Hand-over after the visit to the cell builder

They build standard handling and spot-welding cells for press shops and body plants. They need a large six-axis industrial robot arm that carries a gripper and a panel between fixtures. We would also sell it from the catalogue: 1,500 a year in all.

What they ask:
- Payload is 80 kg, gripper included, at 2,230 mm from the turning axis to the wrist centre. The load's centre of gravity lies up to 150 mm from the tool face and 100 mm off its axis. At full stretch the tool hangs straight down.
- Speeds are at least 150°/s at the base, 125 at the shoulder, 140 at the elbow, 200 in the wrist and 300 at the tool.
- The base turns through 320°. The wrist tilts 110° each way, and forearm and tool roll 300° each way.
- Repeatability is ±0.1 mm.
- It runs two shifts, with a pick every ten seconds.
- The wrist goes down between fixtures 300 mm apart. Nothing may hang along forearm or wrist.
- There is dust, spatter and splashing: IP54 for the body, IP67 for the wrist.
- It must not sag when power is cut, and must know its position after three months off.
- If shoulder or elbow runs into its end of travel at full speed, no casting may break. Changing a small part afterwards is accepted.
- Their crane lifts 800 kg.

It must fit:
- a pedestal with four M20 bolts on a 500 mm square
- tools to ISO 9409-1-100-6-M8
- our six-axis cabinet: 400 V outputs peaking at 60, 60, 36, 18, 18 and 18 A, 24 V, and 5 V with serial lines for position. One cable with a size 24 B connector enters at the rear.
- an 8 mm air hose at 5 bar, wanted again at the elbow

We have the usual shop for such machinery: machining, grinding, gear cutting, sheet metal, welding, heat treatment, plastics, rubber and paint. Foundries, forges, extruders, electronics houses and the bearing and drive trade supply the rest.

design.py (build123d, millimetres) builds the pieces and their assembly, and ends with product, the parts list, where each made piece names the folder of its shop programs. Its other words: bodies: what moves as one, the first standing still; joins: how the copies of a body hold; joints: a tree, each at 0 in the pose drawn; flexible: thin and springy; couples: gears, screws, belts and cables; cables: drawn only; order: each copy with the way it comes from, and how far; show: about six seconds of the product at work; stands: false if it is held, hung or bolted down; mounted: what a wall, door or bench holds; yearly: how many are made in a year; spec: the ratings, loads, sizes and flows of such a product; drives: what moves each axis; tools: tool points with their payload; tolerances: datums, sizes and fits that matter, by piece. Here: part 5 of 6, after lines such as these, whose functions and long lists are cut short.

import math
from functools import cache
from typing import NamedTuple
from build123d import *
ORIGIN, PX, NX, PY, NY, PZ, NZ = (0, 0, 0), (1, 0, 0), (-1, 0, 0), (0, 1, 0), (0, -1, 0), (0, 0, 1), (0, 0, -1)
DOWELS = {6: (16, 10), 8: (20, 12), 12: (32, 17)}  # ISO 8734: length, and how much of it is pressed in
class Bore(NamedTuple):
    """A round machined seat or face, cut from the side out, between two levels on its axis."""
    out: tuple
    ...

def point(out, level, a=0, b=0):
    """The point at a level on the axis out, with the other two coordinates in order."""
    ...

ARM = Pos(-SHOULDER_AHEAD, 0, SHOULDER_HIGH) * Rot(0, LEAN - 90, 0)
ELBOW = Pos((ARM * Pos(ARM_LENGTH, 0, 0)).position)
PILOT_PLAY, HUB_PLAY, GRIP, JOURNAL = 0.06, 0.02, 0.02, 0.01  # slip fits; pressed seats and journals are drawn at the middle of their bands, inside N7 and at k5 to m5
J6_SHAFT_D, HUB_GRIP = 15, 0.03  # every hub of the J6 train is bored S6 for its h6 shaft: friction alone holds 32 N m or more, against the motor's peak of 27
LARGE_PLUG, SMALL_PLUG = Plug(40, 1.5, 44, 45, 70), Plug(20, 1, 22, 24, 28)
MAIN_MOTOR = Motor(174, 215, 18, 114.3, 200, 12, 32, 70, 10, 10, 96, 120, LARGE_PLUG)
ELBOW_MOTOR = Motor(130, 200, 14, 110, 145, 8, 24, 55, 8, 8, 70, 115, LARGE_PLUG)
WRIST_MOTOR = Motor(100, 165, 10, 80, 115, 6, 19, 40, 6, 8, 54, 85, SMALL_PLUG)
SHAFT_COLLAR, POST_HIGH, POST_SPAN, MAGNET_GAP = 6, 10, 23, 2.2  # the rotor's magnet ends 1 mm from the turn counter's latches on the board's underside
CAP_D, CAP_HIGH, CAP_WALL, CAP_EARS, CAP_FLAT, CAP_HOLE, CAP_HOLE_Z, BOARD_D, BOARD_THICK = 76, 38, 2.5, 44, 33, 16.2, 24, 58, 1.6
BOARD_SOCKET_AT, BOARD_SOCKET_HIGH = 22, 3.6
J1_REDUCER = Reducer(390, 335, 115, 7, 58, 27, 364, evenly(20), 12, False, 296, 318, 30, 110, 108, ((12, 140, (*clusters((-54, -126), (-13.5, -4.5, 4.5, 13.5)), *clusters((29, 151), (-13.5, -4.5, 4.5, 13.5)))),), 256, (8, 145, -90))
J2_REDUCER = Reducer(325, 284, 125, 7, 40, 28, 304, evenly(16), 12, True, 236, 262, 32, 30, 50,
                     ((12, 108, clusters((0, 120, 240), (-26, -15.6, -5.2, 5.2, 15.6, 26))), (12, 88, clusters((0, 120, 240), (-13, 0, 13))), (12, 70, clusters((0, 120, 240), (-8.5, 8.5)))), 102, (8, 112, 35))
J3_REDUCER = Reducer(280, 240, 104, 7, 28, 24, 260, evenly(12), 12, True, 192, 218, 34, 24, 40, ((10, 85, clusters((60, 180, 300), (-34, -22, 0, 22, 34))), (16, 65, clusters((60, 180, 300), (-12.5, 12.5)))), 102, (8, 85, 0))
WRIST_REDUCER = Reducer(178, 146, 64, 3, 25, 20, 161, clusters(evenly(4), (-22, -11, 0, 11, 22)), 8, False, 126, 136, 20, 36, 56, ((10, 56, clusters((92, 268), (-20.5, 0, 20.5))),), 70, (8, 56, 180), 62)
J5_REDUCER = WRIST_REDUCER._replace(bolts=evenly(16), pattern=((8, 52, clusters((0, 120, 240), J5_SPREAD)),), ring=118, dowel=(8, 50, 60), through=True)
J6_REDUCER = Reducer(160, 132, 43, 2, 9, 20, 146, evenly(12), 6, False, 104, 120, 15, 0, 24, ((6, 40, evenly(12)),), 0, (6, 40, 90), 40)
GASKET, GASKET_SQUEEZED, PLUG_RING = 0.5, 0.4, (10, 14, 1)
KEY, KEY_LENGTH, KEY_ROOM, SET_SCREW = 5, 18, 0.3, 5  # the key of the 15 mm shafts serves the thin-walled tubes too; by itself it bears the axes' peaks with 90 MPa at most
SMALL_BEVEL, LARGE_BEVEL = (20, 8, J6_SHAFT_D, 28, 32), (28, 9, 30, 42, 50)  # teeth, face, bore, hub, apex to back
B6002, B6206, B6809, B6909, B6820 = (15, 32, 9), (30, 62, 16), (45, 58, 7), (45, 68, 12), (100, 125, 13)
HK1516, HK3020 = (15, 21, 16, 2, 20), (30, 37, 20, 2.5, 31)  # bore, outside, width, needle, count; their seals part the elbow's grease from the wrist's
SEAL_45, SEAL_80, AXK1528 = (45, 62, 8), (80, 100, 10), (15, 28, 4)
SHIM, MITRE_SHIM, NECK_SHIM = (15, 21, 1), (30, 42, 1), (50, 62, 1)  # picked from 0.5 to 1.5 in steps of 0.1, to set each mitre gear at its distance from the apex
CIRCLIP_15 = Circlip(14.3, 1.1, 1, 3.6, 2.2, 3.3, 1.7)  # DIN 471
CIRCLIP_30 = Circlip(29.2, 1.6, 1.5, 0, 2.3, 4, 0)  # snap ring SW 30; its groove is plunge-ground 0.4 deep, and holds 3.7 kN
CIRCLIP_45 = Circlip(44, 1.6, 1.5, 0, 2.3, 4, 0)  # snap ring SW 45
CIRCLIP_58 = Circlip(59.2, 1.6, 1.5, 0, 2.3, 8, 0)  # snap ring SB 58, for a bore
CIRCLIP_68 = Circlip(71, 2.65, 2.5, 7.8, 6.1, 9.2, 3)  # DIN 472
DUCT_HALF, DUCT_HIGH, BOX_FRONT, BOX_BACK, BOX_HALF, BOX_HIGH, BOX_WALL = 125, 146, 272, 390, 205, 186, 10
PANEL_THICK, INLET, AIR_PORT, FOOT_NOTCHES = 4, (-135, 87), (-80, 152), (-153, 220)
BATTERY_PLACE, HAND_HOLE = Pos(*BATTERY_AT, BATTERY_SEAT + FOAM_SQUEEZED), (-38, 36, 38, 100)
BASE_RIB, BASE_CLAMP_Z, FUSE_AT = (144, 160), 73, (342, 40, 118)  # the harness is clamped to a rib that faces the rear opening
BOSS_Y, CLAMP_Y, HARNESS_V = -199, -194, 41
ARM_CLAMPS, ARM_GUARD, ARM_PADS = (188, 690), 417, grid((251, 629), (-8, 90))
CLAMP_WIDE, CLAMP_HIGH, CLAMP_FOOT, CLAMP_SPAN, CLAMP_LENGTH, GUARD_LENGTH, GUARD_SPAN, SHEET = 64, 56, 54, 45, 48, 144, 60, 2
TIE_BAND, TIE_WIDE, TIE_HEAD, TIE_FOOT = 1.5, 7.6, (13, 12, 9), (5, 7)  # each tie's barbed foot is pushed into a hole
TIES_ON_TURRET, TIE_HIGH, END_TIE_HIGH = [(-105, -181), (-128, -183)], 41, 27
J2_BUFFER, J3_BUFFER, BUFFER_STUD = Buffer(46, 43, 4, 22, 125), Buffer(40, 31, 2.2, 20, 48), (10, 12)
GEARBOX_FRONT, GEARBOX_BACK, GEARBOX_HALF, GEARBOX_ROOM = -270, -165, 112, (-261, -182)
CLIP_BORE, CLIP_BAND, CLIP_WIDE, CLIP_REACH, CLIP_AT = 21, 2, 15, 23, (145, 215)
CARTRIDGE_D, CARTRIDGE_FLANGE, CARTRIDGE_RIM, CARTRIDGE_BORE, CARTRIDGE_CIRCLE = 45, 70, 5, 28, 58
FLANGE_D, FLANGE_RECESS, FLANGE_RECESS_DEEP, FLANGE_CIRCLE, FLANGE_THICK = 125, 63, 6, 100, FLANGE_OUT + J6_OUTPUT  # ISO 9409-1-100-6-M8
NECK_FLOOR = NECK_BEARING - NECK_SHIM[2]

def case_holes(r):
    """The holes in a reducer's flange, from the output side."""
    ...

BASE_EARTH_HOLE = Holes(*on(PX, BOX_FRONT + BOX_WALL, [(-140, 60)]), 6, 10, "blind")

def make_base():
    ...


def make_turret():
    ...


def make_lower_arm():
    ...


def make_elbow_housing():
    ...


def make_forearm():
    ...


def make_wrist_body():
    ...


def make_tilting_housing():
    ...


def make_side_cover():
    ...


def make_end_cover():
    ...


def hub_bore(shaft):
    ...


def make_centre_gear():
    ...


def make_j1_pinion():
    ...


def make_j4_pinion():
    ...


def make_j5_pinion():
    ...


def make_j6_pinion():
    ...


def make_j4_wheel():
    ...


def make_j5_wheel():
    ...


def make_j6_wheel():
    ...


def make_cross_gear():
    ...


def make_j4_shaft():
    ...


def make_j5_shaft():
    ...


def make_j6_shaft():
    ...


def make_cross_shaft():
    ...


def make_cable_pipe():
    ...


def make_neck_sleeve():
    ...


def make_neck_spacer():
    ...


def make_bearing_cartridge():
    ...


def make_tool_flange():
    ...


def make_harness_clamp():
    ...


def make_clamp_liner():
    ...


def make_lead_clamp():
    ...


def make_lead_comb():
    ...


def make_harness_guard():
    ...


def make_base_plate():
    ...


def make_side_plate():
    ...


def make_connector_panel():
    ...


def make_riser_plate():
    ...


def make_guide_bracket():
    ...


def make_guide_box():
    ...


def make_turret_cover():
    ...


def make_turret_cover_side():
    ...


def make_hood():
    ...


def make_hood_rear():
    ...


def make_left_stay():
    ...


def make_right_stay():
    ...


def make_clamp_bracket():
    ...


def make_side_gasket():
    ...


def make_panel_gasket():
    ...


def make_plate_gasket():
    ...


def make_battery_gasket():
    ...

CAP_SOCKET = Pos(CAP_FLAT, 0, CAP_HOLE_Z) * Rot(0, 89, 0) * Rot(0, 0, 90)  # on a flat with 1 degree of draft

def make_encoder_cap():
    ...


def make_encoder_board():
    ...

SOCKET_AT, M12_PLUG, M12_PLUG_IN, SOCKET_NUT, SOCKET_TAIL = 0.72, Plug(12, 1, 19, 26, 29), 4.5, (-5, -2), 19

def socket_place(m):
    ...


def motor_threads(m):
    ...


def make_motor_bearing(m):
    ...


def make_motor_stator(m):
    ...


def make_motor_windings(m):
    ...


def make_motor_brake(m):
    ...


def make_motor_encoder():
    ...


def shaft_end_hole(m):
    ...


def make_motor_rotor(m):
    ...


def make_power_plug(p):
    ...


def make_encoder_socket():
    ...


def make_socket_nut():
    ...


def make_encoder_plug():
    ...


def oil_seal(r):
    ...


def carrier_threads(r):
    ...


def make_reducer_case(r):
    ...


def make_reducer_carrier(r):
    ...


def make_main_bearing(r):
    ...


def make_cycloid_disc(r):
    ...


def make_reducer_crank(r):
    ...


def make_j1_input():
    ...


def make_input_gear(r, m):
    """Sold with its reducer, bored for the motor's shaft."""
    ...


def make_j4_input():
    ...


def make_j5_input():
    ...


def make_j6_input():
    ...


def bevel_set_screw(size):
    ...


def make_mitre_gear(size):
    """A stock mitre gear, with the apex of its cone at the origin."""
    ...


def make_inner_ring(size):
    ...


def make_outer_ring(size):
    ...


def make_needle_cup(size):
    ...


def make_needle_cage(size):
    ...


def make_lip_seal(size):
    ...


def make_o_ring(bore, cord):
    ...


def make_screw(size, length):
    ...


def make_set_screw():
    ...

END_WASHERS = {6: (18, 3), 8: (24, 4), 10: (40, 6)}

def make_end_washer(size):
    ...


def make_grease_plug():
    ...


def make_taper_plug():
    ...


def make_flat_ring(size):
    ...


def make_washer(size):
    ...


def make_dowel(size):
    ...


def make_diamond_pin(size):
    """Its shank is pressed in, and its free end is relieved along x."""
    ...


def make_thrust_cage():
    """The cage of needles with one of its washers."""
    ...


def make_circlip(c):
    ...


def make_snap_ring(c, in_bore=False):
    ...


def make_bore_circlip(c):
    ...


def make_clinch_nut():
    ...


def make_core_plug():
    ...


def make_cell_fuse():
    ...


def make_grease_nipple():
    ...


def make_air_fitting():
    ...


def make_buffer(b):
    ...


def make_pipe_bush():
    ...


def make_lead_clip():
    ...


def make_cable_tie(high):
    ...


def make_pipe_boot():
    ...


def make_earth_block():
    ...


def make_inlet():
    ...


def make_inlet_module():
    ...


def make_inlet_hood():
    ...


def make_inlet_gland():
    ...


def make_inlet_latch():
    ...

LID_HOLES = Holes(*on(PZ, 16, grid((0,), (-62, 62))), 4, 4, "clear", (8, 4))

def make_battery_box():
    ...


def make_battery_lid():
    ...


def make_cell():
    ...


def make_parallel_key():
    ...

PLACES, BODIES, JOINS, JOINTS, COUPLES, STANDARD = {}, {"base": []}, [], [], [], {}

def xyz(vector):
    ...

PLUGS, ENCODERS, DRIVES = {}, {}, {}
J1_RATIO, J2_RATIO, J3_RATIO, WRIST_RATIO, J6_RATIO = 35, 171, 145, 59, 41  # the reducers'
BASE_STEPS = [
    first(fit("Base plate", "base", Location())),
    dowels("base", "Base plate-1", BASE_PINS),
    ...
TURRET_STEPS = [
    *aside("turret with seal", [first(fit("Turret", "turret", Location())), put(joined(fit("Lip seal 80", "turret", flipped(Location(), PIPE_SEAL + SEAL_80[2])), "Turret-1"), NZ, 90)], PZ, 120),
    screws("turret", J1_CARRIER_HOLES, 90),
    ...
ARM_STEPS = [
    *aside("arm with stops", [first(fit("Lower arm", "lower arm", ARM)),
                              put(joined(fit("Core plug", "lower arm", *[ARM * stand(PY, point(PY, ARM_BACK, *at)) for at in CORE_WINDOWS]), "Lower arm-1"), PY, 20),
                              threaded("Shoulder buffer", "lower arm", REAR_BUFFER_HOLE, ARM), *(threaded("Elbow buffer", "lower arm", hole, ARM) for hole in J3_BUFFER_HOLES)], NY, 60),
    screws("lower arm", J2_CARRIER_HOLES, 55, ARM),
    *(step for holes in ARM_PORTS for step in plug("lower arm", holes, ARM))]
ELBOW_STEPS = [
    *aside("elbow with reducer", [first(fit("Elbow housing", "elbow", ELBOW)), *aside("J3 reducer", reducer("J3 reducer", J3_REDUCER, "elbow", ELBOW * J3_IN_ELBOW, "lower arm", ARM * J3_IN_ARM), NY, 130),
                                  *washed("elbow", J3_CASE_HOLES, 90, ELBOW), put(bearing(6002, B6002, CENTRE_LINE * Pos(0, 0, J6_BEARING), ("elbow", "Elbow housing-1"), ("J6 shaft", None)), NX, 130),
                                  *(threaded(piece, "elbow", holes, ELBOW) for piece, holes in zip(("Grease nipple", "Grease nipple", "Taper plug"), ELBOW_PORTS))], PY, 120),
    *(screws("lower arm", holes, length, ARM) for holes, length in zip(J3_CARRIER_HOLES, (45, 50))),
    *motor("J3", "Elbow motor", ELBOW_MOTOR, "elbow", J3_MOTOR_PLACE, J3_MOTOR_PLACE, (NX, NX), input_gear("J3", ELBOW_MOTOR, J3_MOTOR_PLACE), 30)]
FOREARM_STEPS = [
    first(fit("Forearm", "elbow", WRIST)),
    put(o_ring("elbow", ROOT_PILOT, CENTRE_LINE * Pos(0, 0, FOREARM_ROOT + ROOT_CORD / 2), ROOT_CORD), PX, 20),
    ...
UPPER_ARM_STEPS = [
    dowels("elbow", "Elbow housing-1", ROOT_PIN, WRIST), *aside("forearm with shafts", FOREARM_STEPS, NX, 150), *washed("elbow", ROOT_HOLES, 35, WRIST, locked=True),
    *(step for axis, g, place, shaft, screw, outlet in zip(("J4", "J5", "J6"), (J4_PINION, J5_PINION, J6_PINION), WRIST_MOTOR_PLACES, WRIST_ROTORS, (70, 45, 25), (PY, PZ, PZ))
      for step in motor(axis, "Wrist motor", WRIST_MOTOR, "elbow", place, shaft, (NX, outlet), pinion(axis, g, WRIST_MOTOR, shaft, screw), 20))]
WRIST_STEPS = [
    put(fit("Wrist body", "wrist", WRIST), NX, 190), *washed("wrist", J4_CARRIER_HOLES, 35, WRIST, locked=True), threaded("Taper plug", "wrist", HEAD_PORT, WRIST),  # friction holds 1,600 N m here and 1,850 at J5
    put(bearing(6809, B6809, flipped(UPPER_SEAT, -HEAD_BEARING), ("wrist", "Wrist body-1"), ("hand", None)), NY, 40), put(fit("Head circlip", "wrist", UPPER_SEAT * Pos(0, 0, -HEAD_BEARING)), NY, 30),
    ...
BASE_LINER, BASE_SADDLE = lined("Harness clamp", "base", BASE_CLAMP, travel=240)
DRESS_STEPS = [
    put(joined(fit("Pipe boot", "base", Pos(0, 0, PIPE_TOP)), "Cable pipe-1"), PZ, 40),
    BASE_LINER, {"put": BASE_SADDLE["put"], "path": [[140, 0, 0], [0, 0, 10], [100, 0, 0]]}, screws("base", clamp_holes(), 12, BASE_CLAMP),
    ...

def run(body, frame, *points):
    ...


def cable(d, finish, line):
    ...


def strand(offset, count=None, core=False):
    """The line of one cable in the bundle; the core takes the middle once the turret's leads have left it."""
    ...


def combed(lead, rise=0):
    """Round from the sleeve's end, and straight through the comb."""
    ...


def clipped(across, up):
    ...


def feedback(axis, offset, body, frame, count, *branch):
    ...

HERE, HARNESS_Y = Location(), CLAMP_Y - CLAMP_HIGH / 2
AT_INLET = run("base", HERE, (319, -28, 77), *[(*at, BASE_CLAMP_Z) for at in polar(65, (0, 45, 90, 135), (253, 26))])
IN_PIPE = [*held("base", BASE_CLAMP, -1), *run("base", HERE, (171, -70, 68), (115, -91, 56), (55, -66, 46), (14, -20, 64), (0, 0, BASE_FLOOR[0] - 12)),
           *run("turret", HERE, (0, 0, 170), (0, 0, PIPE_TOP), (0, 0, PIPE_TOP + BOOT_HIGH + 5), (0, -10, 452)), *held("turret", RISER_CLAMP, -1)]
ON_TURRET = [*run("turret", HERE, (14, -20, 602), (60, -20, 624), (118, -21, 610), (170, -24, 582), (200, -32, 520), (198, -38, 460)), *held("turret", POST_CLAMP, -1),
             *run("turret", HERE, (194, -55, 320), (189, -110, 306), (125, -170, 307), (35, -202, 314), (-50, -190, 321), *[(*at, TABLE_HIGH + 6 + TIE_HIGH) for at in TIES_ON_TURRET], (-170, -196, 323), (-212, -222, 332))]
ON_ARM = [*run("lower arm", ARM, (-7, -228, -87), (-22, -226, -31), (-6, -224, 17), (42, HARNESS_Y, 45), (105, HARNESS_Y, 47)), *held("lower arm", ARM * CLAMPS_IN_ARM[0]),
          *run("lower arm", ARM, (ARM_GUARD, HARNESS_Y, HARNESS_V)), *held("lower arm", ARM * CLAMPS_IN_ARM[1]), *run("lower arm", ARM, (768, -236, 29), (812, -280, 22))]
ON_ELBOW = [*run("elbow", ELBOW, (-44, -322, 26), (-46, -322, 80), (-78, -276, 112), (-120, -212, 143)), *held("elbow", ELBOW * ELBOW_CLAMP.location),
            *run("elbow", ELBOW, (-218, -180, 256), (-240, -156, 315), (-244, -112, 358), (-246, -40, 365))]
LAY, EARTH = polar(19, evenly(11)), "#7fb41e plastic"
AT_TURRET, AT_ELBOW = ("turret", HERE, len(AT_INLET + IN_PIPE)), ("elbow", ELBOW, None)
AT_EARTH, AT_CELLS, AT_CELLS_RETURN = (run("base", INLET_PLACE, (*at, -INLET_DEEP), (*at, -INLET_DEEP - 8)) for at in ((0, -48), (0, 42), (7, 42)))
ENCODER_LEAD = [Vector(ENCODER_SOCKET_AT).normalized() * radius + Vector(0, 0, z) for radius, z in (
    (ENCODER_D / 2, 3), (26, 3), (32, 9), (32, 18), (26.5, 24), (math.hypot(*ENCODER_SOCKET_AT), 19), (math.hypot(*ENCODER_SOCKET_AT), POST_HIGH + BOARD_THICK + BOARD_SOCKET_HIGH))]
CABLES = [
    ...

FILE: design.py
    feedback("J6", LAY[5], *AT_ELBOW, *combed("J6 feedback", 8), (-150, 58, 355), (-105, 100, 348), (-50, 150, 322), (15, 128, 245)),
    *(cable(4, "black plastic", run(body, place, (CAP_SOCKET * Pos(0, 0, -SOCKET_TAIL)).position, (-4, 0, 27), (-16, 0, 27), (-BOARD_SOCKET_AT, 0, 21), (-BOARD_SOCKET_AT, 0, POST_HIGH + BOARD_THICK + BOARD_SOCKET_HIGH)))
      for body, place in ENCODERS.values()),  # each socket's own five wires
    *(cable(1, "#b5742a plastic", run(body, place, *ENCODER_LEAD)) for body, place in ENCODERS.values()),  # each encoder's flat lead, round the board's edge
    cable(8, "blue plastic", [*run("base", HERE, (BOX_BACK + PANEL_THICK - 16, *AIR_PORT), (366, -80, 152), (336, -62, 140), (324, -20, 112)), *strand(LAY[0])[1:],
                              *run("elbow", ELBOW, *combed("air", 5), (-158, 66, 344), (-144, 79, 338), (-143, 102, 332), (-152, 128, 316), (-153, 157, 272), *clipped(-5.5, -3), (-146, 152, 150), (-116, 140, 80), (-111, 146, 26), (GEARBOX_BACK + 28, 150, 10), (GEARBOX_BACK + 16, 150, 10))]),
    cable(4, EARTH, [*AT_EARTH, *run("base", HERE, (356, -105, 26), (350, -50, 20), (330, -25, 20), (312, -50, 20), (318, -110, 32), (314, -136, 54), BASE_EARTH_HOLE.points[0] + Vector(14, 0, 0))]),
    cable(4, EARTH, [*AT_EARTH, *strand((0, 10), len(AT_INLET + IN_PIPE)), *run("turret", HERE, (-22, -26, 572), (-58, -34, 570), (-70, -50, 550), (-55, -61, 533), (-20, -61, 530), (-6, -61, 530))]),
    cable(4, EARTH, [*AT_EARTH, *strand((0, -10), len(AT_INLET + IN_PIPE + ON_TURRET) + 4), *run("lower arm", ARM, (105, -214, 36), (150, -203, 4), (ARM_CLAMPS[0] - 5, CLAMP_Y - SHEET - 3, HARNESS_V - CLAMP_SPAN))]),
    cable(4, "red plastic", run("base", HERE, BATTERY_PLACE.position - Vector(0, 0, 42), (342, 92, 120), (342, 70, 118), FUSE_AT)),
    cable(4, "red plastic", [*run("base", HERE, FUSE_AT, (342, 0, 118), (346, -60, 120), (354, -118, 134)), *AT_CELLS[::-1]]),
    cable(4, "black plastic", [*run("base", HERE, BATTERY_PLACE.position - Vector(16, 0, 42), (324, 92, 124), (324, 60, 124), (326, 0, 140), (334, -60, 158), (350, -116, 146)), *AT_CELLS_RETURN[::-1]])]

if __name__ == "__main__":
    assembly = Compound(children=[
        PLACES["Base plate"][0] * make_base_plate(),  # Base plate-1
        PLACES["Dowel 12"][0] * make_dowel(12),  # Dowel 12-1
        PLACES["Diamond pin 12"][0] * make_diamond_pin(12),  # Diamond pin 12-1
        PLACES["Base"][0] * make_base(),  # Base-1
        *[place * make_washer(20) for place in PLACES["Washer M20"]],  # Washer M20
        *[place * make_screw(20, 65) for place in PLACES["Screw M20x65"]],  # Screw M20x65
        PLACES["Cable pipe"][0] * make_cable_pipe(),  # Cable pipe-1
        *[place * make_pipe_bush() for place in PLACES["Pipe bush"]],  # Pipe bush
        PLACES["J1 reducer input sleeve"][0] * make_j1_input(),  # J1 reducer input sleeve-1
        PLACES["J1 reducer case"][0] * make_reducer_case(J1_REDUCER),  # J1 reducer case-1
        PLACES["J1 reducer oil seal"][0] * make_lip_seal(oil_seal(J1_REDUCER)),  # J1 reducer oil seal-1
        *[place * make_main_bearing(J1_REDUCER) for place in PLACES["J1 reducer main bearing"]],  # J1 reducer main bearing
        PLACES["J1 reducer carrier"][0] * make_reducer_carrier(J1_REDUCER),  # J1 reducer carrier-1
        *[place * make_cycloid_disc(J1_REDUCER) for place in PLACES["J1 reducer disc"]],  # J1 reducer disc
        *[place * make_reducer_crank(J1_REDUCER) for place in PLACES["J1 reducer crank"]],  # J1 reducer crank
        PLACES["O ring 256x2.5"][0] * make_o_ring(256, 2.5),  # O ring 256x2.5-1
        PLACES["O ring 331x2.5"][0] * make_o_ring(331, 2.5),  # O ring 331x2.5-1
        *[place * make_dowel(8) for place in PLACES["Dowel 8"]],  # Dowel 8
        *[place * make_diamond_pin(8) for place in PLACES["Diamond pin 8"]],  # Diamond pin 8
        *[place * make_screw(12, 50) for place in PLACES["Screw M12x50"]],  # Screw M12x50
        *[place * make_taper_plug() for place in PLACES["Taper plug"]],  # Taper plug
        PLACES["Centre gear"][0] * make_centre_gear(),  # Centre gear-1
        PLACES["Bearing 6820 outer ring"][0] * make_outer_ring(B6820),  # Bearing 6820 outer ring-1
        PLACES["Bearing 6820 inner ring"][0] * make_inner_ring(B6820),  # Bearing 6820 inner ring-1
        PLACES["Turret"][0] * make_turret(),  # Turret-1
        PLACES["Lip seal 80"][0] * make_lip_seal(SEAL_80),  # Lip seal 80-1
        *[place * make_screw(12, 90) for place in PLACES["Screw M12x90"]],  # Screw M12x90
        PLACES["J1 pinion"][0] * make_j1_pinion(),  # J1 pinion-1
        PLACES["End washer M10"][0] * make_end_washer(10),  # End washer M10-1
        *[place * make_screw(10, 25) for place in PLACES["Screw M10x25 with thread lock"]],  # Screw M10x25 with thread lock
        *[place * make_motor_stator(MAIN_MOTOR) for place in PLACES["Main motor stator"]],  # Main motor stator
        *[place * make_motor_rotor(MAIN_MOTOR) for place in PLACES["Main motor rotor"]],  # Main motor rotor
        *[place * make_motor_windings(MAIN_MOTOR) for place in PLACES["Main motor windings"]],  # Main motor windings
        *[place * make_motor_brake(MAIN_MOTOR) for place in PLACES["Main motor brake"]],  # Main motor brake
        *[place * make_motor_encoder() for place in PLACES["Main motor encoder"]],  # Main motor encoder
        *[place * make_motor_bearing(MAIN_MOTOR) for place in PLACES["Main motor bearing"]],  # Main motor bearing
        *[place * make_o_ring(120, 2.5) for place in PLACES["O ring 120x2.5"]],  # O ring 120x2.5
        *[place * make_power_plug(LARGE_PLUG) for place in PLACES["Large power plug"]],  # Large power plug
        *[place * make_encoder_plug() for place in PLACES["Encoder plug"]],  # Encoder plug
        *[place * make_encoder_cap() for place in PLACES["Encoder cap"]],  # Encoder cap
        *[place * make_encoder_socket() for place in PLACES["Encoder socket"]],  # Encoder socket
        *[place * make_socket_nut() for place in PLACES["Encoder socket nut"]],  # Encoder socket nut
        *[place * make_encoder_board() for place in PLACES["Encoder board"]],  # Encoder board
        *[place * make_screw(3, 8) for place in PLACES["Screw M3x8 with thread lock"]],  # Screw M3x8 with thread lock
        *[place * make_o_ring(70, 1.5) for place in PLACES["O ring 70x1.5"]],  # O ring 70x1.5
        *[place * make_screw(4, 12) for place in PLACES["Screw M4x12"]],  # Screw M4x12
        *[place * make_screw(12, 35) for place in PLACES["Screw M12x35 with thread lock"]],  # Screw M12x35 with thread lock
        PLACES["J2 reducer case"][0] * make_reducer_case(J2_REDUCER),  # J2 reducer case-1
        PLACES["J2 reducer oil seal"][0] * make_lip_seal(oil_seal(J2_REDUCER)),  # J2 reducer oil seal-1
        *[place * make_main_bearing(J2_REDUCER) for place in PLACES["J2 reducer main bearing"]],  # J2 reducer main bearing
        PLACES["J2 reducer carrier"][0] * make_reducer_carrier(J2_REDUCER),  # J2 reducer carrier-1
        *[place * make_cycloid_disc(J2_REDUCER) for place in PLACES["J2 reducer disc"]],  # J2 reducer disc
        *[place * make_reducer_crank(J2_REDUCER) for place in PLACES["J2 reducer crank"]],  # J2 reducer crank
        *[place * make_o_ring(102, 2.5) for place in PLACES["O ring 102x2.5"]],  # O ring 102x2.5
        PLACES["O ring 280x2.5"][0] * make_o_ring(280, 2.5),  # O ring 280x2.5-1
        *[place * make_screw(12, 100) for place in PLACES["Screw M12x100"]],  # Screw M12x100

        PLACES["J2 reducer input gear"][0] * make_input_gear(J2_REDUCER, MAIN_MOTOR),  # J2 reducer input gear-1
        *[place * make_grease_nipple() for place in PLACES["Grease nipple"]],  # Grease nipple
        PLACES["Lower arm"][0] * make_lower_arm(),  # Lower arm-1
        *[place * make_core_plug() for place in PLACES["Core plug"]],  # Core plug
        *[place * make_buffer(J2_BUFFER) for place in PLACES["Shoulder buffer"]],  # Shoulder buffer
        *[place * make_buffer(J3_BUFFER) for place in PLACES["Elbow buffer"]],  # Elbow buffer
        *[place * make_screw(12, 55) for place in PLACES["Screw M12x55"]],  # Screw M12x55
        *[place * make_flat_ring(PLUG_RING) for place in PLACES["Sealing ring"]],  # Sealing ring
        *[place * make_grease_plug() for place in PLACES["Grease plug"]],  # Grease plug
        PLACES["Elbow housing"][0] * make_elbow_housing(),  # Elbow housing-1
        PLACES["J3 reducer case"][0] * make_reducer_case(J3_REDUCER),  # J3 reducer case-1
        PLACES["J3 reducer oil seal"][0] * make_lip_seal(oil_seal(J3_REDUCER)),  # J3 reducer oil seal-1
        *[place * make_main_bearing(J3_REDUCER) for place in PLACES["J3 reducer main bearing"]],  # J3 reducer main bearing
        PLACES["J3 reducer carrier"][0] * make_reducer_carrier(J3_REDUCER),  # J3 reducer carrier-1
        *[place * make_cycloid_disc(J3_REDUCER) for place in PLACES["J3 reducer disc"]],  # J3 reducer disc
        *[place * make_reducer_crank(J3_REDUCER) for place in PLACES["J3 reducer crank"]],  # J3 reducer crank
        PLACES["O ring 236x2.5"][0] * make_o_ring(236, 2.5),  # O ring 236x2.5-1
        *[place * make_washer(12) for place in PLACES["Washer M12"]],  # Washer M12
        *[place * make_outer_ring(B6002) for place in PLACES["Bearing 6002 outer ring"]],  # Bearing 6002 outer ring
        *[place * make_inner_ring(B6002) for place in PLACES["Bearing 6002 inner ring"]],  # Bearing 6002 inner ring
        *[place * make_screw(10, 45) for place in PLACES["Screw M10x45"]],  # Screw M10x45
        *[place * make_screw(16, 50) for place in PLACES["Screw M16x50"]],  # Screw M16x50
        PLACES["J3 reducer input gear"][0] * make_input_gear(J3_REDUCER, ELBOW_MOTOR),  # J3 reducer input gear-1
        *[place * make_screw(8, 25) for place in PLACES["Screw M8x25 with thread lock"]],  # Screw M8x25 with thread lock
        PLACES["Elbow motor stator"][0] * make_motor_stator(ELBOW_MOTOR),  # Elbow motor stator-1
        PLACES["Elbow motor rotor"][0] * make_motor_rotor(ELBOW_MOTOR),  # Elbow motor rotor-1
        PLACES["Elbow motor windings"][0] * make_motor_windings(ELBOW_MOTOR),  # Elbow motor windings-1
        PLACES["Elbow motor brake"][0] * make_motor_brake(ELBOW_MOTOR),  # Elbow motor brake-1
        PLACES["Elbow motor encoder"][0] * make_motor_encoder(),  # Elbow motor encoder-1
        *[place * make_motor_bearing(ELBOW_MOTOR) for place in PLACES["Elbow motor bearing"]],  # Elbow motor bearing
        PLACES["O ring 115x2.5"][0] * make_o_ring(115, 2.5),  # O ring 115x2.5-1
        *[place * make_screw(8, 30) for place in PLACES["Screw M8x30 with thread lock"]],  # Screw M8x30 with thread lock
        PLACES["Forearm"][0] * make_forearm(),  # Forearm-1
        PLACES["O ring 186x2"][0] * make_o_ring(186, 2),  # O ring 186x2-1
        *[place * make_lip_seal(SEAL_45) for place in PLACES["Lip seal 45"]],  # Lip seal 45
        PLACES["Bearing 6909 outer ring"][0] * make_outer_ring(B6909),  # Bearing 6909 outer ring-1
        PLACES["Bearing 6909 inner ring"][0] * make_inner_ring(B6909),  # Bearing 6909 inner ring-1
        *[place * make_snap_ring(CIRCLIP_45) for place in PLACES["Tube circlip"]],  # Tube circlip
        PLACES["Root circlip"][0] * make_bore_circlip(CIRCLIP_68),  # Root circlip-1
        PLACES["J4 shaft"][0] * make_j4_shaft(),  # J4 shaft-1
        *[place * make_parallel_key() for place in PLACES["Parallel key"]],  # Parallel key
        PLACES["Needle bearing HK3020 cup"][0] * make_needle_cup(HK3020),  # Needle bearing HK3020 cup-1
        PLACES["Needle bearing HK3020 cage"][0] * make_needle_cage(HK3020),  # Needle bearing HK3020 cage-1
        PLACES["Wrist reducer input sleeve"][0] * make_j4_input(),  # Wrist reducer input sleeve-1
        PLACES["Wrist reducer case"][0] * make_reducer_case(WRIST_REDUCER),  # Wrist reducer case-1
        PLACES["Wrist reducer oil seal"][0] * make_lip_seal(oil_seal(WRIST_REDUCER)),  # Wrist reducer oil seal-1
        *[place * make_main_bearing(WRIST_REDUCER) for place in PLACES["Wrist reducer main bearing"]],  # Wrist reducer main bearing
        PLACES["Wrist reducer carrier"][0] * make_reducer_carrier(WRIST_REDUCER),  # Wrist reducer carrier-1
        *[place * make_cycloid_disc(WRIST_REDUCER) for place in PLACES["Wrist reducer disc"]],  # Wrist reducer disc
        *[place * make_reducer_crank(WRIST_REDUCER) for place in PLACES["Wrist reducer crank"]],  # Wrist reducer crank
        PLACES["O ring 70x2.5"][0] * make_o_ring(70, 2.5),  # O ring 70x2.5-1
        *[place * make_o_ring(142, 2.5) for place in PLACES["O ring 142x2.5"]],  # O ring 142x2.5
        *[place * make_screw(8, 35) for place in PLACES["Screw M8x35"]],  # Screw M8x35
        PLACES["J5 shaft"][0] * make_j5_shaft(),  # J5 shaft-1
        *[place * make_needle_cup(HK1516) for place in PLACES["Needle bearing HK1516 cup"]],  # Needle bearing HK1516 cup
        *[place * make_needle_cage(HK1516) for place in PLACES["Needle bearing HK1516 cage"]],  # Needle bearing HK1516 cage
        *[place * make_snap_ring(CIRCLIP_30) for place in PLACES["Neck circlip"]],  # Neck circlip
        PLACES["Bearing 6206 outer ring"][0] * make_outer_ring(B6206),  # Bearing 6206 outer ring-1
        PLACES["Bearing 6206 inner ring"][0] * make_inner_ring(B6206),  # Bearing 6206 inner ring-1
        PLACES["Neck sleeve"][0] * make_neck_sleeve(),  # Neck sleeve-1
        *[place * make_flat_ring(NECK_SHIM) for place in PLACES["Neck shim"]],  # Neck shim
        *[place * make_flat_ring(MITRE_SHIM) for place in PLACES["Mitre shim"]],  # Mitre shim
        PLACES["Neck spacer"][0] * make_neck_spacer(),  # Neck spacer-1
        *[place * make_mitre_gear(LARGE_BEVEL) for place in PLACES["Large mitre gear"]],  # Large mitre gear
        *[place * make_set_screw() for place in PLACES["Set screw with thread lock"]],  # Set screw with thread lock
        PLACES["J6 shaft"][0] * make_j6_shaft(),  # J6 shaft-1
        *[place * make_thrust_cage() for place in PLACES["Thrust bearing cage"]],  # Thrust bearing cage
        *[place * make_flat_ring((*AXK1528[:2], 1)) for place in PLACES["Thrust bearing washer"]],  # Thrust bearing washer
        *[place * make_mitre_gear(SMALL_BEVEL) for place in PLACES["Small mitre gear"]],  # Small mitre gear
        *[place * make_circlip(CIRCLIP_15) for place in PLACES["Circlip"]],  # Circlip
        PLACES["J4 wheel"][0] * make_j4_wheel(),  # J4 wheel-1
        PLACES["J5 wheel"][0] * make_j5_wheel(),  # J5 wheel-1
        PLACES["J6 wheel"][0] * make_j6_wheel(),  # J6 wheel-1
        *[place * make_flat_ring(SHIM) for place in PLACES["Shim ring"]],  # Shim ring
        *[place * make_washer(10) for place in PLACES["Washer M10"]],  # Washer M10
        *[place * make_screw(10, 35) for place in PLACES["Screw M10x35 with thread lock"]],  # Screw M10x35 with thread lock
        PLACES["J4 pinion"][0] * make_j4_pinion(),  # J4 pinion-1
        *[place * make_end_washer(8) for place in PLACES["End washer M8"]],  # End washer M8
        *[place * make_screw(8, 70) for place in PLACES["Screw M8x70 with thread lock"]],  # Screw M8x70 with thread lock
        *[place * make_motor_stator(WRIST_MOTOR) for place in PLACES["Wrist motor stator"]],  # Wrist motor stator
        *[place * make_motor_rotor(WRIST_MOTOR) for place in PLACES["Wrist motor rotor"]],  # Wrist motor rotor
        *[place * make_motor_windings(WRIST_MOTOR) for place in PLACES["Wrist motor windings"]],  # Wrist motor windings
        *[place * make_motor_brake(WRIST_MOTOR) for place in PLACES["Wrist motor brake"]],  # Wrist motor brake
        *[place * make_motor_encoder() for place in PLACES["Wrist motor encoder"]],  # Wrist motor encoder
        *[place * make_motor_bearing(WRIST_MOTOR) for place in PLACES["Wrist motor bearing"]],  # Wrist motor bearing
        *[place * make_o_ring(85, 2.5) for place in PLACES["O ring 85x2.5"]],  # O ring 85x2.5
        *[place * make_power_plug(SMALL_PLUG) for place in PLACES["Power plug"]],  # Power plug
        *[place * make_screw(6, 20) for place in PLACES["Screw M6x20 with thread lock"]],  # Screw M6x20 with thread lock
        PLACES["J5 pinion"][0] * make_j5_pinion(),  # J5 pinion-1
        PLACES["Screw M8x45 with thread lock"][0] * make_screw(8, 45),  # Screw M8x45 with thread lock-1
        PLACES["J6 pinion"][0] * make_j6_pinion(),  # J6 pinion-1
        PLACES["Wrist body"][0] * make_wrist_body(),  # Wrist body-1
        PLACES["Bearing 6809 outer ring"][0] * make_outer_ring(B6809),  # Bearing 6809 outer ring-1
        PLACES["Bearing 6809 inner ring"][0] * make_inner_ring(B6809),  # Bearing 6809 inner ring-1
        PLACES["Head circlip"][0] * make_snap_ring(CIRCLIP_58, in_bore=True),  # Head circlip-1
        PLACES["Tilting housing"][0] * make_tilting_housing(),  # Tilting housing-1
        PLACES["J5 reducer input shaft"][0] * make_j5_input(),  # J5 reducer input shaft-1
        PLACES["J5 reducer case"][0] * make_reducer_case(J5_REDUCER),  # J5 reducer case-1
        PLACES["J5 reducer oil seal"][0] * make_lip_seal(oil_seal(J5_REDUCER)),  # J5 reducer oil seal-1
        *[place * make_main_bearing(J5_REDUCER) for place in PLACES["J5 reducer main bearing"]],  # J5 reducer main bearing
        PLACES["J5 reducer carrier"][0] * make_reducer_carrier(J5_REDUCER),  # J5 reducer carrier-1
        *[place * make_cycloid_disc(J5_REDUCER) for place in PLACES["J5 reducer disc"]],  # J5 reducer disc
        *[place * make_reducer_crank(J5_REDUCER) for place in PLACES["J5 reducer crank"]],  # J5 reducer crank
        PLACES["O ring 118x2.5"][0] * make_o_ring(118, 2.5),  # O ring 118x2.5-1
        PLACES["End cover"][0] * make_end_cover(),  # End cover-1
        *[place * make_washer(8) for place in PLACES["Washer M8"]],  # Washer M8
        *[place * make_screw(8, 60) for place in PLACES["Screw M8x60"]],  # Screw M8x60
        *[place * make_bearing_cartridge() for place in PLACES["Bearing cartridge"]],  # Bearing cartridge
        *[place * make_cross_shaft() for place in PLACES["Cross shaft"]],  # Cross shaft
        PLACES["O ring 45x1.5"][0] * make_o_ring(45, 1.5),  # O ring 45x1.5-1
        *[place * make_screw(5, 16) for place in PLACES["Screw M5x16 with thread lock"]],  # Screw M5x16 with thread lock
        *[place * make_cross_gear() for place in PLACES["Cross gear"]],  # Cross gear
        *[place * make_end_washer(6) for place in PLACES["End washer M6"]],  # End washer M6
        *[place * make_screw(6, 12) for place in PLACES["Screw M6x12 with thread lock"]],  # Screw M6x12 with thread lock
        PLACES["Side gasket"][0] * make_side_gasket(),  # Side gasket-1
        PLACES["Side cover"][0] * make_side_cover(),  # Side cover-1
        *[place * make_screw(5, 20) for place in PLACES["Screw M5x20 with thread lock"]],  # Screw M5x20 with thread lock
        PLACES["J6 reducer input shaft"][0] * make_j6_input(),  # J6 reducer input shaft-1
        PLACES["J6 reducer case"][0] * make_reducer_case(J6_REDUCER),  # J6 reducer case-1
        PLACES["J6 reducer oil seal"][0] * make_lip_seal(oil_seal(J6_REDUCER)),  # J6 reducer oil seal-1
        *[place * make_main_bearing(J6_REDUCER) for place in PLACES["J6 reducer main bearing"]],  # J6 reducer main bearing
        PLACES["J6 reducer carrier"][0] * make_reducer_carrier(J6_REDUCER),  # J6 reducer carrier-1
        *[place * make_cycloid_disc(J6_REDUCER) for place in PLACES["J6 reducer disc"]],  # J6 reducer disc
        *[place * make_reducer_crank(J6_REDUCER) for place in PLACES["J6 reducer crank"]],  # J6 reducer crank

        PLACES["O ring 128x2.5"][0] * make_o_ring(128, 2.5),  # O ring 128x2.5-1
        *[place * make_diamond_pin(6) for place in PLACES["Diamond pin 6"]],  # Diamond pin 6
        *[place * make_screw(6, 35) for place in PLACES["Screw M6x35"]],  # Screw M6x35
        PLACES["Tool flange"][0] * make_tool_flange(),  # Tool flange-1
        *[place * make_screw(6, 16) for place in PLACES["Screw M6x16 with thread lock"]],  # Screw M6x16 with thread lock
        PLACES["Riser plate"][0] * make_riser_plate(),  # Riser plate-1
        *[place * make_clinch_nut() for place in PLACES["Clinch nut"]],  # Clinch nut
        *[place * make_harness_clamp() for place in PLACES["Harness clamp"]],  # Harness clamp
        *[place * make_clamp_liner() for place in PLACES["Clamp liner"]],  # Clamp liner
        *[place * make_screw(6, 10) for place in PLACES["Screw M6x10 with thread lock"]],  # Screw M6x10 with thread lock
        *[place * make_earth_block() for place in PLACES["Earth block"]],  # Earth block
        PLACES["Guide bracket"][0] * make_guide_bracket(),  # Guide bracket-1
        *[place * make_screw(8, 16) for place in PLACES["Screw M8x16 with thread lock"]],  # Screw M8x16 with thread lock
        PLACES["Guide box"][0] * make_guide_box(),  # Guide box-1
        PLACES["Harness guard"][0] * make_harness_guard(),  # Harness guard-1
        PLACES["Left stay"][0] * make_left_stay(),  # Left stay-1
        PLACES["Right stay"][0] * make_right_stay(),  # Right stay-1
        *[place * make_air_fitting() for place in PLACES["Air fitting"]],  # Air fitting
        PLACES["Lead comb"][0] * make_lead_comb(),  # Lead comb-1
        PLACES["Lead clamp"][0] * make_lead_clamp(),  # Lead clamp-1
        PLACES["Lead clip"][0] * make_lead_clip(),  # Lead clip-1
        *[place * make_cable_tie(TIE_HIGH) for place in PLACES["Raised cable tie"]],  # Raised cable tie
        PLACES["Cable tie"][0] * make_cable_tie(END_TIE_HIGH),  # Cable tie-1
        PLACES["Hood"][0] * make_hood(),  # Hood-1
        PLACES["Hood rear"][0] * make_hood_rear(),  # Hood rear-1
        PLACES["Screw M4x6 with thread lock"][0] * make_screw(4, 6),  # Screw M4x6 with thread lock-1
        PLACES["Clamp bracket"][0] * make_clamp_bracket(),  # Clamp bracket-1
        *[place * make_screw(8, 12) for place in PLACES["Screw M8x12 with thread lock"]],  # Screw M8x12 with thread lock
        PLACES["Turret cover"][0] * make_turret_cover(),  # Turret cover-1
        PLACES["Turret cover side"][0] * make_turret_cover_side(),  # Turret cover side-1
        PLACES["Cell fuse"][0] * make_cell_fuse(),  # Cell fuse-1
        PLACES["Connector panel"][0] * make_connector_panel(),  # Connector panel-1
        PLACES["Panel gasket"][0] * make_panel_gasket(),  # Panel gasket-1
        PLACES["Plate gasket"][0] * make_plate_gasket(),  # Plate gasket-1
        PLACES["Battery gasket"][0] * make_battery_gasket(),  # Battery gasket-1
        PLACES["Pipe boot"][0] * make_pipe_boot(),  # Pipe boot-1
        *[place * make_inlet_module() for place in PLACES["Inlet module"]],  # Inlet module
        PLACES["Inlet connector"][0] * make_inlet(),  # Inlet connector-1
        *[place * make_screw(4, 10) for place in PLACES["Screw M4x10 with thread lock"]],  # Screw M4x10 with thread lock
        PLACES["Connector hood"][0] * make_inlet_hood(),  # Connector hood-1
        PLACES["Connector gland"][0] * make_inlet_gland(),  # Connector gland-1
        *[place * make_inlet_latch() for place in PLACES["Connector latch"]],  # Connector latch
        PLACES["Battery box"][0] * make_battery_box(),  # Battery box-1
        *[place * make_screw(5, 25) for place in PLACES["Screw M5x25"]],  # Screw M5x25
        *[place * make_cell() for place in PLACES["Cell"]],  # Cell
        PLACES["Battery lid"][0] * make_battery_lid(),  # Battery lid-1
        PLACES["Side plate"][0] * make_side_plate(),  # Side plate-1
        *[place * make_screw(5, 12) for place in PLACES["Screw M5x12 with thread lock"]],  # Screw M5x12 with thread lock
    ])


def threads(*patterns):
    return [{"male": False, "d": h.size, "pitch": h.pitch, "from": xyz(p), "to": xyz(p - Vector(h.out) * h.depth)} for h in patterns if h.kind in ("blind", "through", "port") for p in h.points]


def stud(d, pitch, start, end, male=True):
    return [{"male": male, "d": d, "pitch": pitch, "from": xyz(start), "to": xyz(end)}]


def made(material, finish, *names):
    return {name: {"folder": name.lower().replace(" ", "_"), "material": material, "finish": finish} for name in names}


def bought(name, material, finish, grams, tapped=()):
    return {"bought": name, "material": material, "finish": finish, "grams": round(grams, 1), **({"threads": list(tapped)} if tapped else {})}


def motor_pieces(name, m, sold_as, grams):
    socket = socket_place(m)
    return {f"{name} stator": bought(sold_as, "aluminium", "black paint", 0.28 * grams, threads(*motor_threads(m)) + stud(m.plug.thread, m.plug.pitch, socket.position, (socket * Pos(0, 0, 10)).position)),
            f"{name} rotor": bought(sold_as, "steel", "bright steel", 0.26 * grams, threads(shaft_end_hole(m))),
            f"{name} windings": bought(sold_as, "copper", "copper", 0.32 * grams), f"{name} brake": bought(sold_as, "steel", "zinc steel", 0.12 * grams),
            f"{name} bearing": bought(sold_as, "bearing steel", "ground steel", 4 * m.shaft), f"{name} encoder": bought(sold_as, "PC", "black plastic", 15)}


def reducer_pieces(name, r, sold_as, grams, finish, inputs):
    return {f"{name} case": bought(sold_as, "steel", finish, 0.26 * grams, threads(case_holes(r))), f"{name} carrier": bought(sold_as, "steel", JET, 0.43 * grams, threads(*carrier_threads(r))),
            f"{name} main bearing": bought(sold_as, "bearing steel", "ground steel", 0.025 * grams), f"{name} disc": bought(sold_as, "bearing steel", "ground steel", 0.1 * grams),
            f"{name} oil seal": bought(sold_as, "rubber", "black rubber", r.lip / 8), f"{name} crank": bought(sold_as, "steel", "bright steel", 0.013 * grams),
            **{f"{name} input {kind}": bought(sold_as, "steel", "bright steel", mass) for kind, mass in inputs.items()}}


def bearing_pieces(number, size, grams, clearance=""):
    return {f"Bearing {number} {ring} ring": bought("deep groove ball bearing {}{}, {} x {} x {}".format(number, clearance, *size), "bearing steel", "ground steel", share * grams) for ring, share in (("inner", 0.35), ("outer", 0.65))}


def needle_pieces(number, size, *masses):
    return {f"Needle bearing {number} {part}": bought("drawn cup needle bearing {} 2RS, sealed, {} x {} x {}".format(number, *size), "bearing steel", "ground steel", grams) for part, grams in zip(("cup", "cage"), masses)}


PRESSED = {size[1] - GRIP for size in (B6002, B6809, B6909, HK1516, HK3020)} | {hub_bore(J6_SHAFT_D)}
SEAT_POSITION, PIN_POSITION, FACE_PLACE = 0.05, 0.2, 0.05  # gear centres hold to 0.05, which moves a backlash of 0.2 by 0.04; the shims take up the faces
LARGE_POSITION, LINK_POSITION = 0.08, 0.15  # in the large housings, and where no gears mesh: the lengths of the links are measured and stored when the robot is mastered


def bore_fit(at, d, position=SEAT_POSITION):
    return {"at": xyz(at), "d": d, "size": "JS6" if d in PRESSED else "H7", "position": position}


def pin_fits(holes):
    return [{"at": xyz(p - Vector(h.out) * h.depth / 2), "d": h.d, "position": PIN_POSITION, **({} if h.kind == "pin" else {"size": "H7"})}
            for h in holes if h.kind in ("pin", "dowel", "reamed") and h.size in DOWELS for p in h.points]


def seat_fits(cuts, holes, main, position=SEAT_POSITION, faces=()):
    """Each seat and spigot, the floors under bearings and cartridges, the dowel holes, and the faces that carry a mitre gear, from the main seat and its face."""
    def middle(c):
        return point(c.out, (c.top + c.floor) / 2, *c.at)

    def face(c, level, beyond):
        return xyz(point(c.out, level, c.at[0] + (c.spigot or c.d) / 2 + beyond, c.at[1]))

    seats, datum = [c for c in cuts if isinstance(c, Bore) and c.lead], cuts[main]
    fits = [{"at": xyz(middle(c)), "d": c.spigot, "size": "h7"} if c.spigot else bore_fit(middle(c), c.d, position) for c in seats]
    floors = [{"at": face(c, c.floor, -0.8), "place": FACE_PLACE} for c in cuts if isinstance(c, Bore) and (c.d in (*PRESSED, CARTRIDGE_FLANGE + 4) or c.floor == NECK_FLOOR)]
    seated = face(datum, datum.floor, -3) if datum.d in (J1_REDUCER.lip, J2_REDUCER.lip) else face(datum, datum.floor if datum.spigot else datum.top, 4)
    return {"general": "ISO 2768-mK", "datums": [seated, xyz(middle(datum))], "features": [*fits, *floors, *({"at": list(at), "place": FACE_PLACE} for at in faces), *pin_fits(holes)]}


def turned_fits(piece, outside=None, holes=(), length=False, shoulders=()):
    """Bores of bearings and pilots, the outside diameters that outside gives a band, and shoulders by radius and level."""
    def middles(steps):
        return [(d, (start + end) / 2) for start, (d, end) in zip((0, *(end for _, end in steps)), steps)]

    bores = [bore_fit((0, 0, z), d) for d, z in middles(piece.inside) if d in (*PRESSED, B6002[1], FLANGE_RECESS, J6_REDUCER.spigot)]
    journals = [{"at": [0, d / 2, z], "d": d, "size": outside[d]} for d, z in middles(piece.outside) if d in (outside or {})]
    ends = [{"at": [0, piece.outside[-1][0] / 2 - 1.5, piece.outside[-1][1]], "place": FACE_PLACE / 2}] * length
    return {"general": "ISO 2768-fH", "features": [*bores, *journals, *ends, *({"at": [0, r, z], "place": FACE_PLACE / 2} for r, z in shoulders), *pin_fits(holes)]}


BLUE, GREY, JET, BLACK = "#1178cf paint", "#55575a paint", "#17181b paint", "blackened steel"
M12_SOCKET = "circular connector M12 A, 5 pins, panel, front mount, 60 V, 4 A"

product = {
    "name": "Six-axis industrial robot arm",
    "yearly": 1500,
    "pieces": {
        **made("mild steel S235", "#123f9e paint", "Base plate"),
        **made("cast iron", GREY, "Base"),
        **made("ductile iron", BLUE, "Turret", "Lower arm"),
        **made("aluminium A356", BLUE, "Elbow housing", "Forearm", "Wrist body", "Tilting housing", "Side cover", "End cover"),  # the foundry delivers them solution treated and aged, T6
        # The spur gears run at up to 12.5 m/s, so no quench follows their cutting: they are hobbed last, to ISO 1328 grade 7, from bar that is hardened and tempered to 300 HB.
        # J1's flanks bear 480 MPa at rated torque and 750 at the peak, the wrist's 520 at the peak, against a lasting 770
        **made("alloy steel 42CrMo4", "bright steel", "Centre gear", "J1 pinion", "J4 pinion", "J5 pinion", "J6 pinion", "J4 wheel", "J5 wheel", "J6 wheel", "Cross gear"),  # no machine here grinds case-hardened teeth
        **made("hardened shaft steel", "ground steel", "J4 shaft", "J5 shaft", "J6 shaft"),
        **made("steel C45", "bright steel", "Cross shaft", "Bearing cartridge", "Cable pipe", "Neck sleeve", "Neck spacer"),
        **made("steel C45", BLACK, "Tool flange"),
        **made("steel DC01", BLUE, "Harness clamp", "Harness guard", "Lead clamp", "Guide box", "Turret cover", "Turret cover side", "Hood", "Hood rear"),
        **made("mild steel S235", BLUE, "Riser plate", "Guide bracket", "Left stay", "Right stay", "Clamp bracket"),
        **made("mild steel S235", JET, "Side plate", "Connector panel"),
        **made("foam", "black rubber", "Panel gasket", "Plate gasket", "Battery gasket"),  # closed-cell neoprene
        **made("rubber NBR", "black rubber", "Side gasket", "Clamp liner", "Lead comb"),
        **made("PBT-GF30", "#c0281e plastic", "Encoder cap"),
        **made("FR4", "green", "Encoder board"),
        **motor_pieces("Main motor", MAIN_MOTOR, "AC servo motor 400 V 5 kW, 28 N m, peak 75 N m at 60 A, 4000 rpm, with shaft seal, 19-bit absolute encoder and 24 V brake 42 N m", 24000),
        **motor_pieces("Elbow motor", ELBOW_MOTOR, "AC servo motor 400 V 3 kW, 14 N m, peak 42 N m at 36 A, 4000 rpm, with shaft seal, 19-bit absolute encoder and 24 V brake 20 N m", 12000),
        **motor_pieces("Wrist motor", WRIST_MOTOR, "AC servo motor 400 V 1.2 kW, 5.7 N m, peak 16 N m at 18 A, 5000 rpm, with shaft seal, 19-bit absolute encoder and 24 V brake 9 N m", 6500),
        **reducer_pieces("J1 reducer", J1_REDUCER, f"hollow cycloidal reducer with main bearings and seal, {J1_RATIO} to 1, 2700 N m", 52000, JET, {"sleeve": 4400}),
        **reducer_pieces("J2 reducer", J2_REDUCER, f"cycloidal reducer size 500 with main bearings and seal, {J2_RATIO} to 1, 4900 N m", 50000, BLUE, {"gear": 800}),
        **reducer_pieces("J3 reducer", J3_REDUCER, f"cycloidal reducer size 160 with main bearings and seal, {J3_RATIO} to 1, 1568 N m", 26400, JET, {"gear": 450}),
        **reducer_pieces("Wrist reducer", WRIST_REDUCER, f"hollow cycloidal reducer with main bearings and seal, {WRIST_RATIO} to 1, 450 N m", 7500, JET, {"sleeve": 430}),
        **reducer_pieces("J5 reducer", J5_REDUCER, f"cycloidal reducer for through bolts, with main bearings and seal, {WRIST_RATIO} to 1, 450 N m", 7500, JET, {"shaft": 1100}),
        **reducer_pieces("J6 reducer", J6_REDUCER, f"flat cycloidal reducer with main bearings and seal, {J6_RATIO} to 1, 245 N m", 4200, JET, {"shaft": 140}),
        **bearing_pieces(6820, B6820, 310), **bearing_pieces(6909, B6909, 130, " C3"), **bearing_pieces(6809, B6809, 40), **bearing_pieces(6206, B6206, 200, " C3"), **bearing_pieces(6002, B6002, 30, " C3"),
        **needle_pieces("HK1516", HK1516, 8.25, 6.75), **needle_pieces("HK3020", HK3020, 21.45, 17.55),
        **{f"Thrust bearing {part}": bought("needle thrust bearing AXK1528 with two AS washers, 15 x 28 x 4", "bearing steel", "ground steel", grams) for part, grams in (("cage", 7), ("washer", 3))},
        "Lip seal 45": bought("rotary shaft seal 45 x 62 x 8, type A, nbr", "rubber", "black rubber", 24),
        "Lip seal 80": bought("rotary shaft seal 80 x 100 x 10, type A, nbr", "rubber", "black rubber", 60),
        "Small mitre gear": bought("hardened and ground mitre bevel gear, module 2, 20 teeth, bore 15 S6", "steel", "ground steel", 72, threads(bevel_set_screw(SMALL_BEVEL))),
        "Large mitre gear": bought("hardened and ground mitre bevel gear, module 2, 28 teeth, bore 30", "steel", "ground steel", 170, threads(bevel_set_screw(LARGE_BEVEL))),
        "Parallel key": bought("parallel key DIN6885 A 5 x 5 x 18, steel C45", "steel C45", "bright steel", 3.3),
        "Set screw with thread lock": {"bought": f"ISO4026 M{SET_SCREW}x5"},
        "Circlip": {**bought("shaft circlip DIN 471 15 x 1, groove 14.3 x 1.1", "spring steel", BLACK, 0.7), "flexible": True},
        "Neck circlip": {**bought("shaft snap ring SW 30, 1.5 thick", "spring steel", BLACK, 2.6), "flexible": True},
        "Tube circlip": {**bought("shaft snap ring SW 45, 1.5 thick", "spring steel", BLACK, 3.8), "flexible": True},
        "Head circlip": {**bought("bore snap ring SB 58, 1.5 thick", "spring steel", BLACK, 4.6), "flexible": True},
        "Root circlip": {**bought("bore circlip DIN 472 68 x 2.5, groove 71 x 2.65", "spring steel", BLACK, 19), "flexible": True},
        **{f"Dowel {size}": bought(f"hardened dowel pin {size} m6 x {DOWELS[size][0]}, steel, ISO 8734", "hardened steel, 60 HRC", "ground steel", grams) for size, grams in ((8, 7.8), (12, 28))},
        **{f"Diamond pin {size}": bought(f"straight diamond locating pin {size} x {length}, shank p6, head h6, hardened steel", "hardened steel, 60 HRC", "ground steel", 0.005 * size**2 * length) for size, (length, _) in DOWELS.items()},
        **{f"Washer M{size}": {"bought": f"ISO7089 M{size}", "finish": BLACK} for size in (8, 12, 20)},
        "Washer M10": bought("hardened small washer ISO 7092 M10, 10.5 x 18 x 1.6", "steel", BLACK, 2.1),
        "Neck shim": bought("shim ring 50 x 62 x 1, steel, DIN 988", "steel", "bright steel", 8.3),
        "Mitre shim": bought("shim ring 30 x 42 x 1, steel, DIN 988", "steel", "bright steel", 5.3),
        "Clinch nut": {"bought": "CLINCH M6"},
        "Shim ring": bought("shim ring 15 x 21 x 1, steel, DIN 988", "steel", "bright steel", 1.3),
        "Core plug": bought("cup core plug 70 x 8, steel", "steel", BLUE, 78),
        **{f"End washer M{size}": bought(f"hardened shaft end washer M{size}, {outside} x {thick}", "steel", "zinc steel", 0.0056 * outside**2 * thick) for size, (outside, thick) in END_WASHERS.items()},
        **STANDARD,
        "Grease plug": bought("screw plug DIN908 M10x1, steel, hexagon socket 5", "steel", BLACK, 7.3, stud(10, 1, ORIGIN, (0, 0, -8))),
        "Grease nipple": bought("grease nipple M10x1, DIN 71412 A, straight", "steel", "zinc steel", 6.1, stud(10, 1, ORIGIN, (0, 0, -5.5))),
        "Sealing ring": bought("flat sealing ring DIN 7603 10 x 14 x 1, copper, for M10", "copper", "copper", 0.7),
        "Taper plug": bought("taper screw plug DIN906 M10x1, steel, hexagon socket 5", "steel", BLACK, 4, stud(10, 1, ORIGIN, (0, 0, -8))),
        "Air fitting": bought("bulkhead air coupling M10x1 for 8 mm hose", "brass", "brass", 50, stud(10, 1, ORIGIN, (0, 0, -8))),
        **{name: bought(f"single-use steel crush buffer {b.d} x {b.high} with M10 stud, {b.kilonewtons} kN over {b.stroke} mm, {b.kilonewtons * b.stroke} J", "steel", BLACK, grams, stud(BUFFER_STUD[0], 1.5, ORIGIN, (0, 0, -BUFFER_STUD[1])))
           for name, b, grams in (("Shoulder buffer", J2_BUFFER, 260), ("Elbow buffer", J3_BUFFER, 105))},
        "Pipe bush": bought("push-in nylon cable bush for a 70 mm pipe bore", "PA6", "black plastic", 21),
        "Pipe boot": bought("push-on cable boot for an 80 mm pipe and a 54 mm cable, nbr", "rubber", "black rubber", 38),
        "Lead clip": bought(f"rubber-lined cable clip DIN 3016, {CLIP_BORE} x {CLIP_WIDE}, for M6", "steel", "zinc steel", 16),
        "Cable tie": bought(f"nylon cable tie {TIE_WIDE} x 200 with fir-tree foot", "PA6", "#e8e6df plastic", 4),
        "Raised cable tie": bought(f"nylon cable tie {TIE_WIDE} x 200 with stand-off and fir-tree foot", "PA6", "#e8e6df plastic", 5),
        "Encoder socket": bought(M12_SOCKET, "brass", "nickel", 21, stud(16, 1.5, (0, 0, -15), ORIGIN) + stud(12, 1, (0, 0, -5), (0, 0, 4), False)),
        "Encoder socket nut": bought(M12_SOCKET, "brass", "nickel", 2.8, stud(16, 1.5, *[(0, 0, z) for z in SOCKET_NUT], False)),
        "Encoder plug": bought("circular cable plug M12 A, 5 pins, angled, 60 V, 4 A", "PA6", "black plastic", 23, stud(12, 1, ORIGIN, (0, 0, 8.5))),
        **{name: bought(f"keyed angled motor power plug M{p.thread}, 6 poles, 630 V, {amps} A", "zinc", "nickel", grams, stud(p.thread, p.pitch, ORIGIN, (0, 0, 11), False))
           for name, p, amps, grams in (("Power plug", SMALL_PLUG, 30, 90), ("Large power plug", LARGE_PLUG, 70, 450))},
        "Earth block": bought("earth terminal block with M6 stud", "PA6", "#d8d4c4 plastic", 20, stud(6, 1, ORIGIN, (0, 0, -6))),
        **{name: bought("heavy-duty connector 24 B, IP65, 690 V, six clip-in 70 A power and signal modules, with flange gasket and hood", material, finish, grams) for name, material, finish, grams in (
            ("Inlet connector", "aluminium", GREY, 230), ("Inlet module", "PC", "#b9b6ac plastic", 25), ("Connector hood", "aluminium", "#9b9ea1 paint", 450), ("Connector gland", "brass", "nickel", 120), ("Connector latch", "steel", "zinc steel", 40))},
        "Battery box": bought("battery box for 4 C cells, 6 V", "ABS", "#2c2d2f plastic", 220, threads(LID_HOLES.under(10, "through"))),
        "Battery lid": bought("battery box for 4 C cells, 6 V", "ABS", "#2c2d2f plastic", 50),
        "Cell fuse": bought("in-line holder with 5 x 20 fuse, 0.5 A", "PA6", "black plastic", 6),
        "Cell": bought("alkaline C cell 1.5 V, encoder backup", "steel", "nickel", 66),
    },
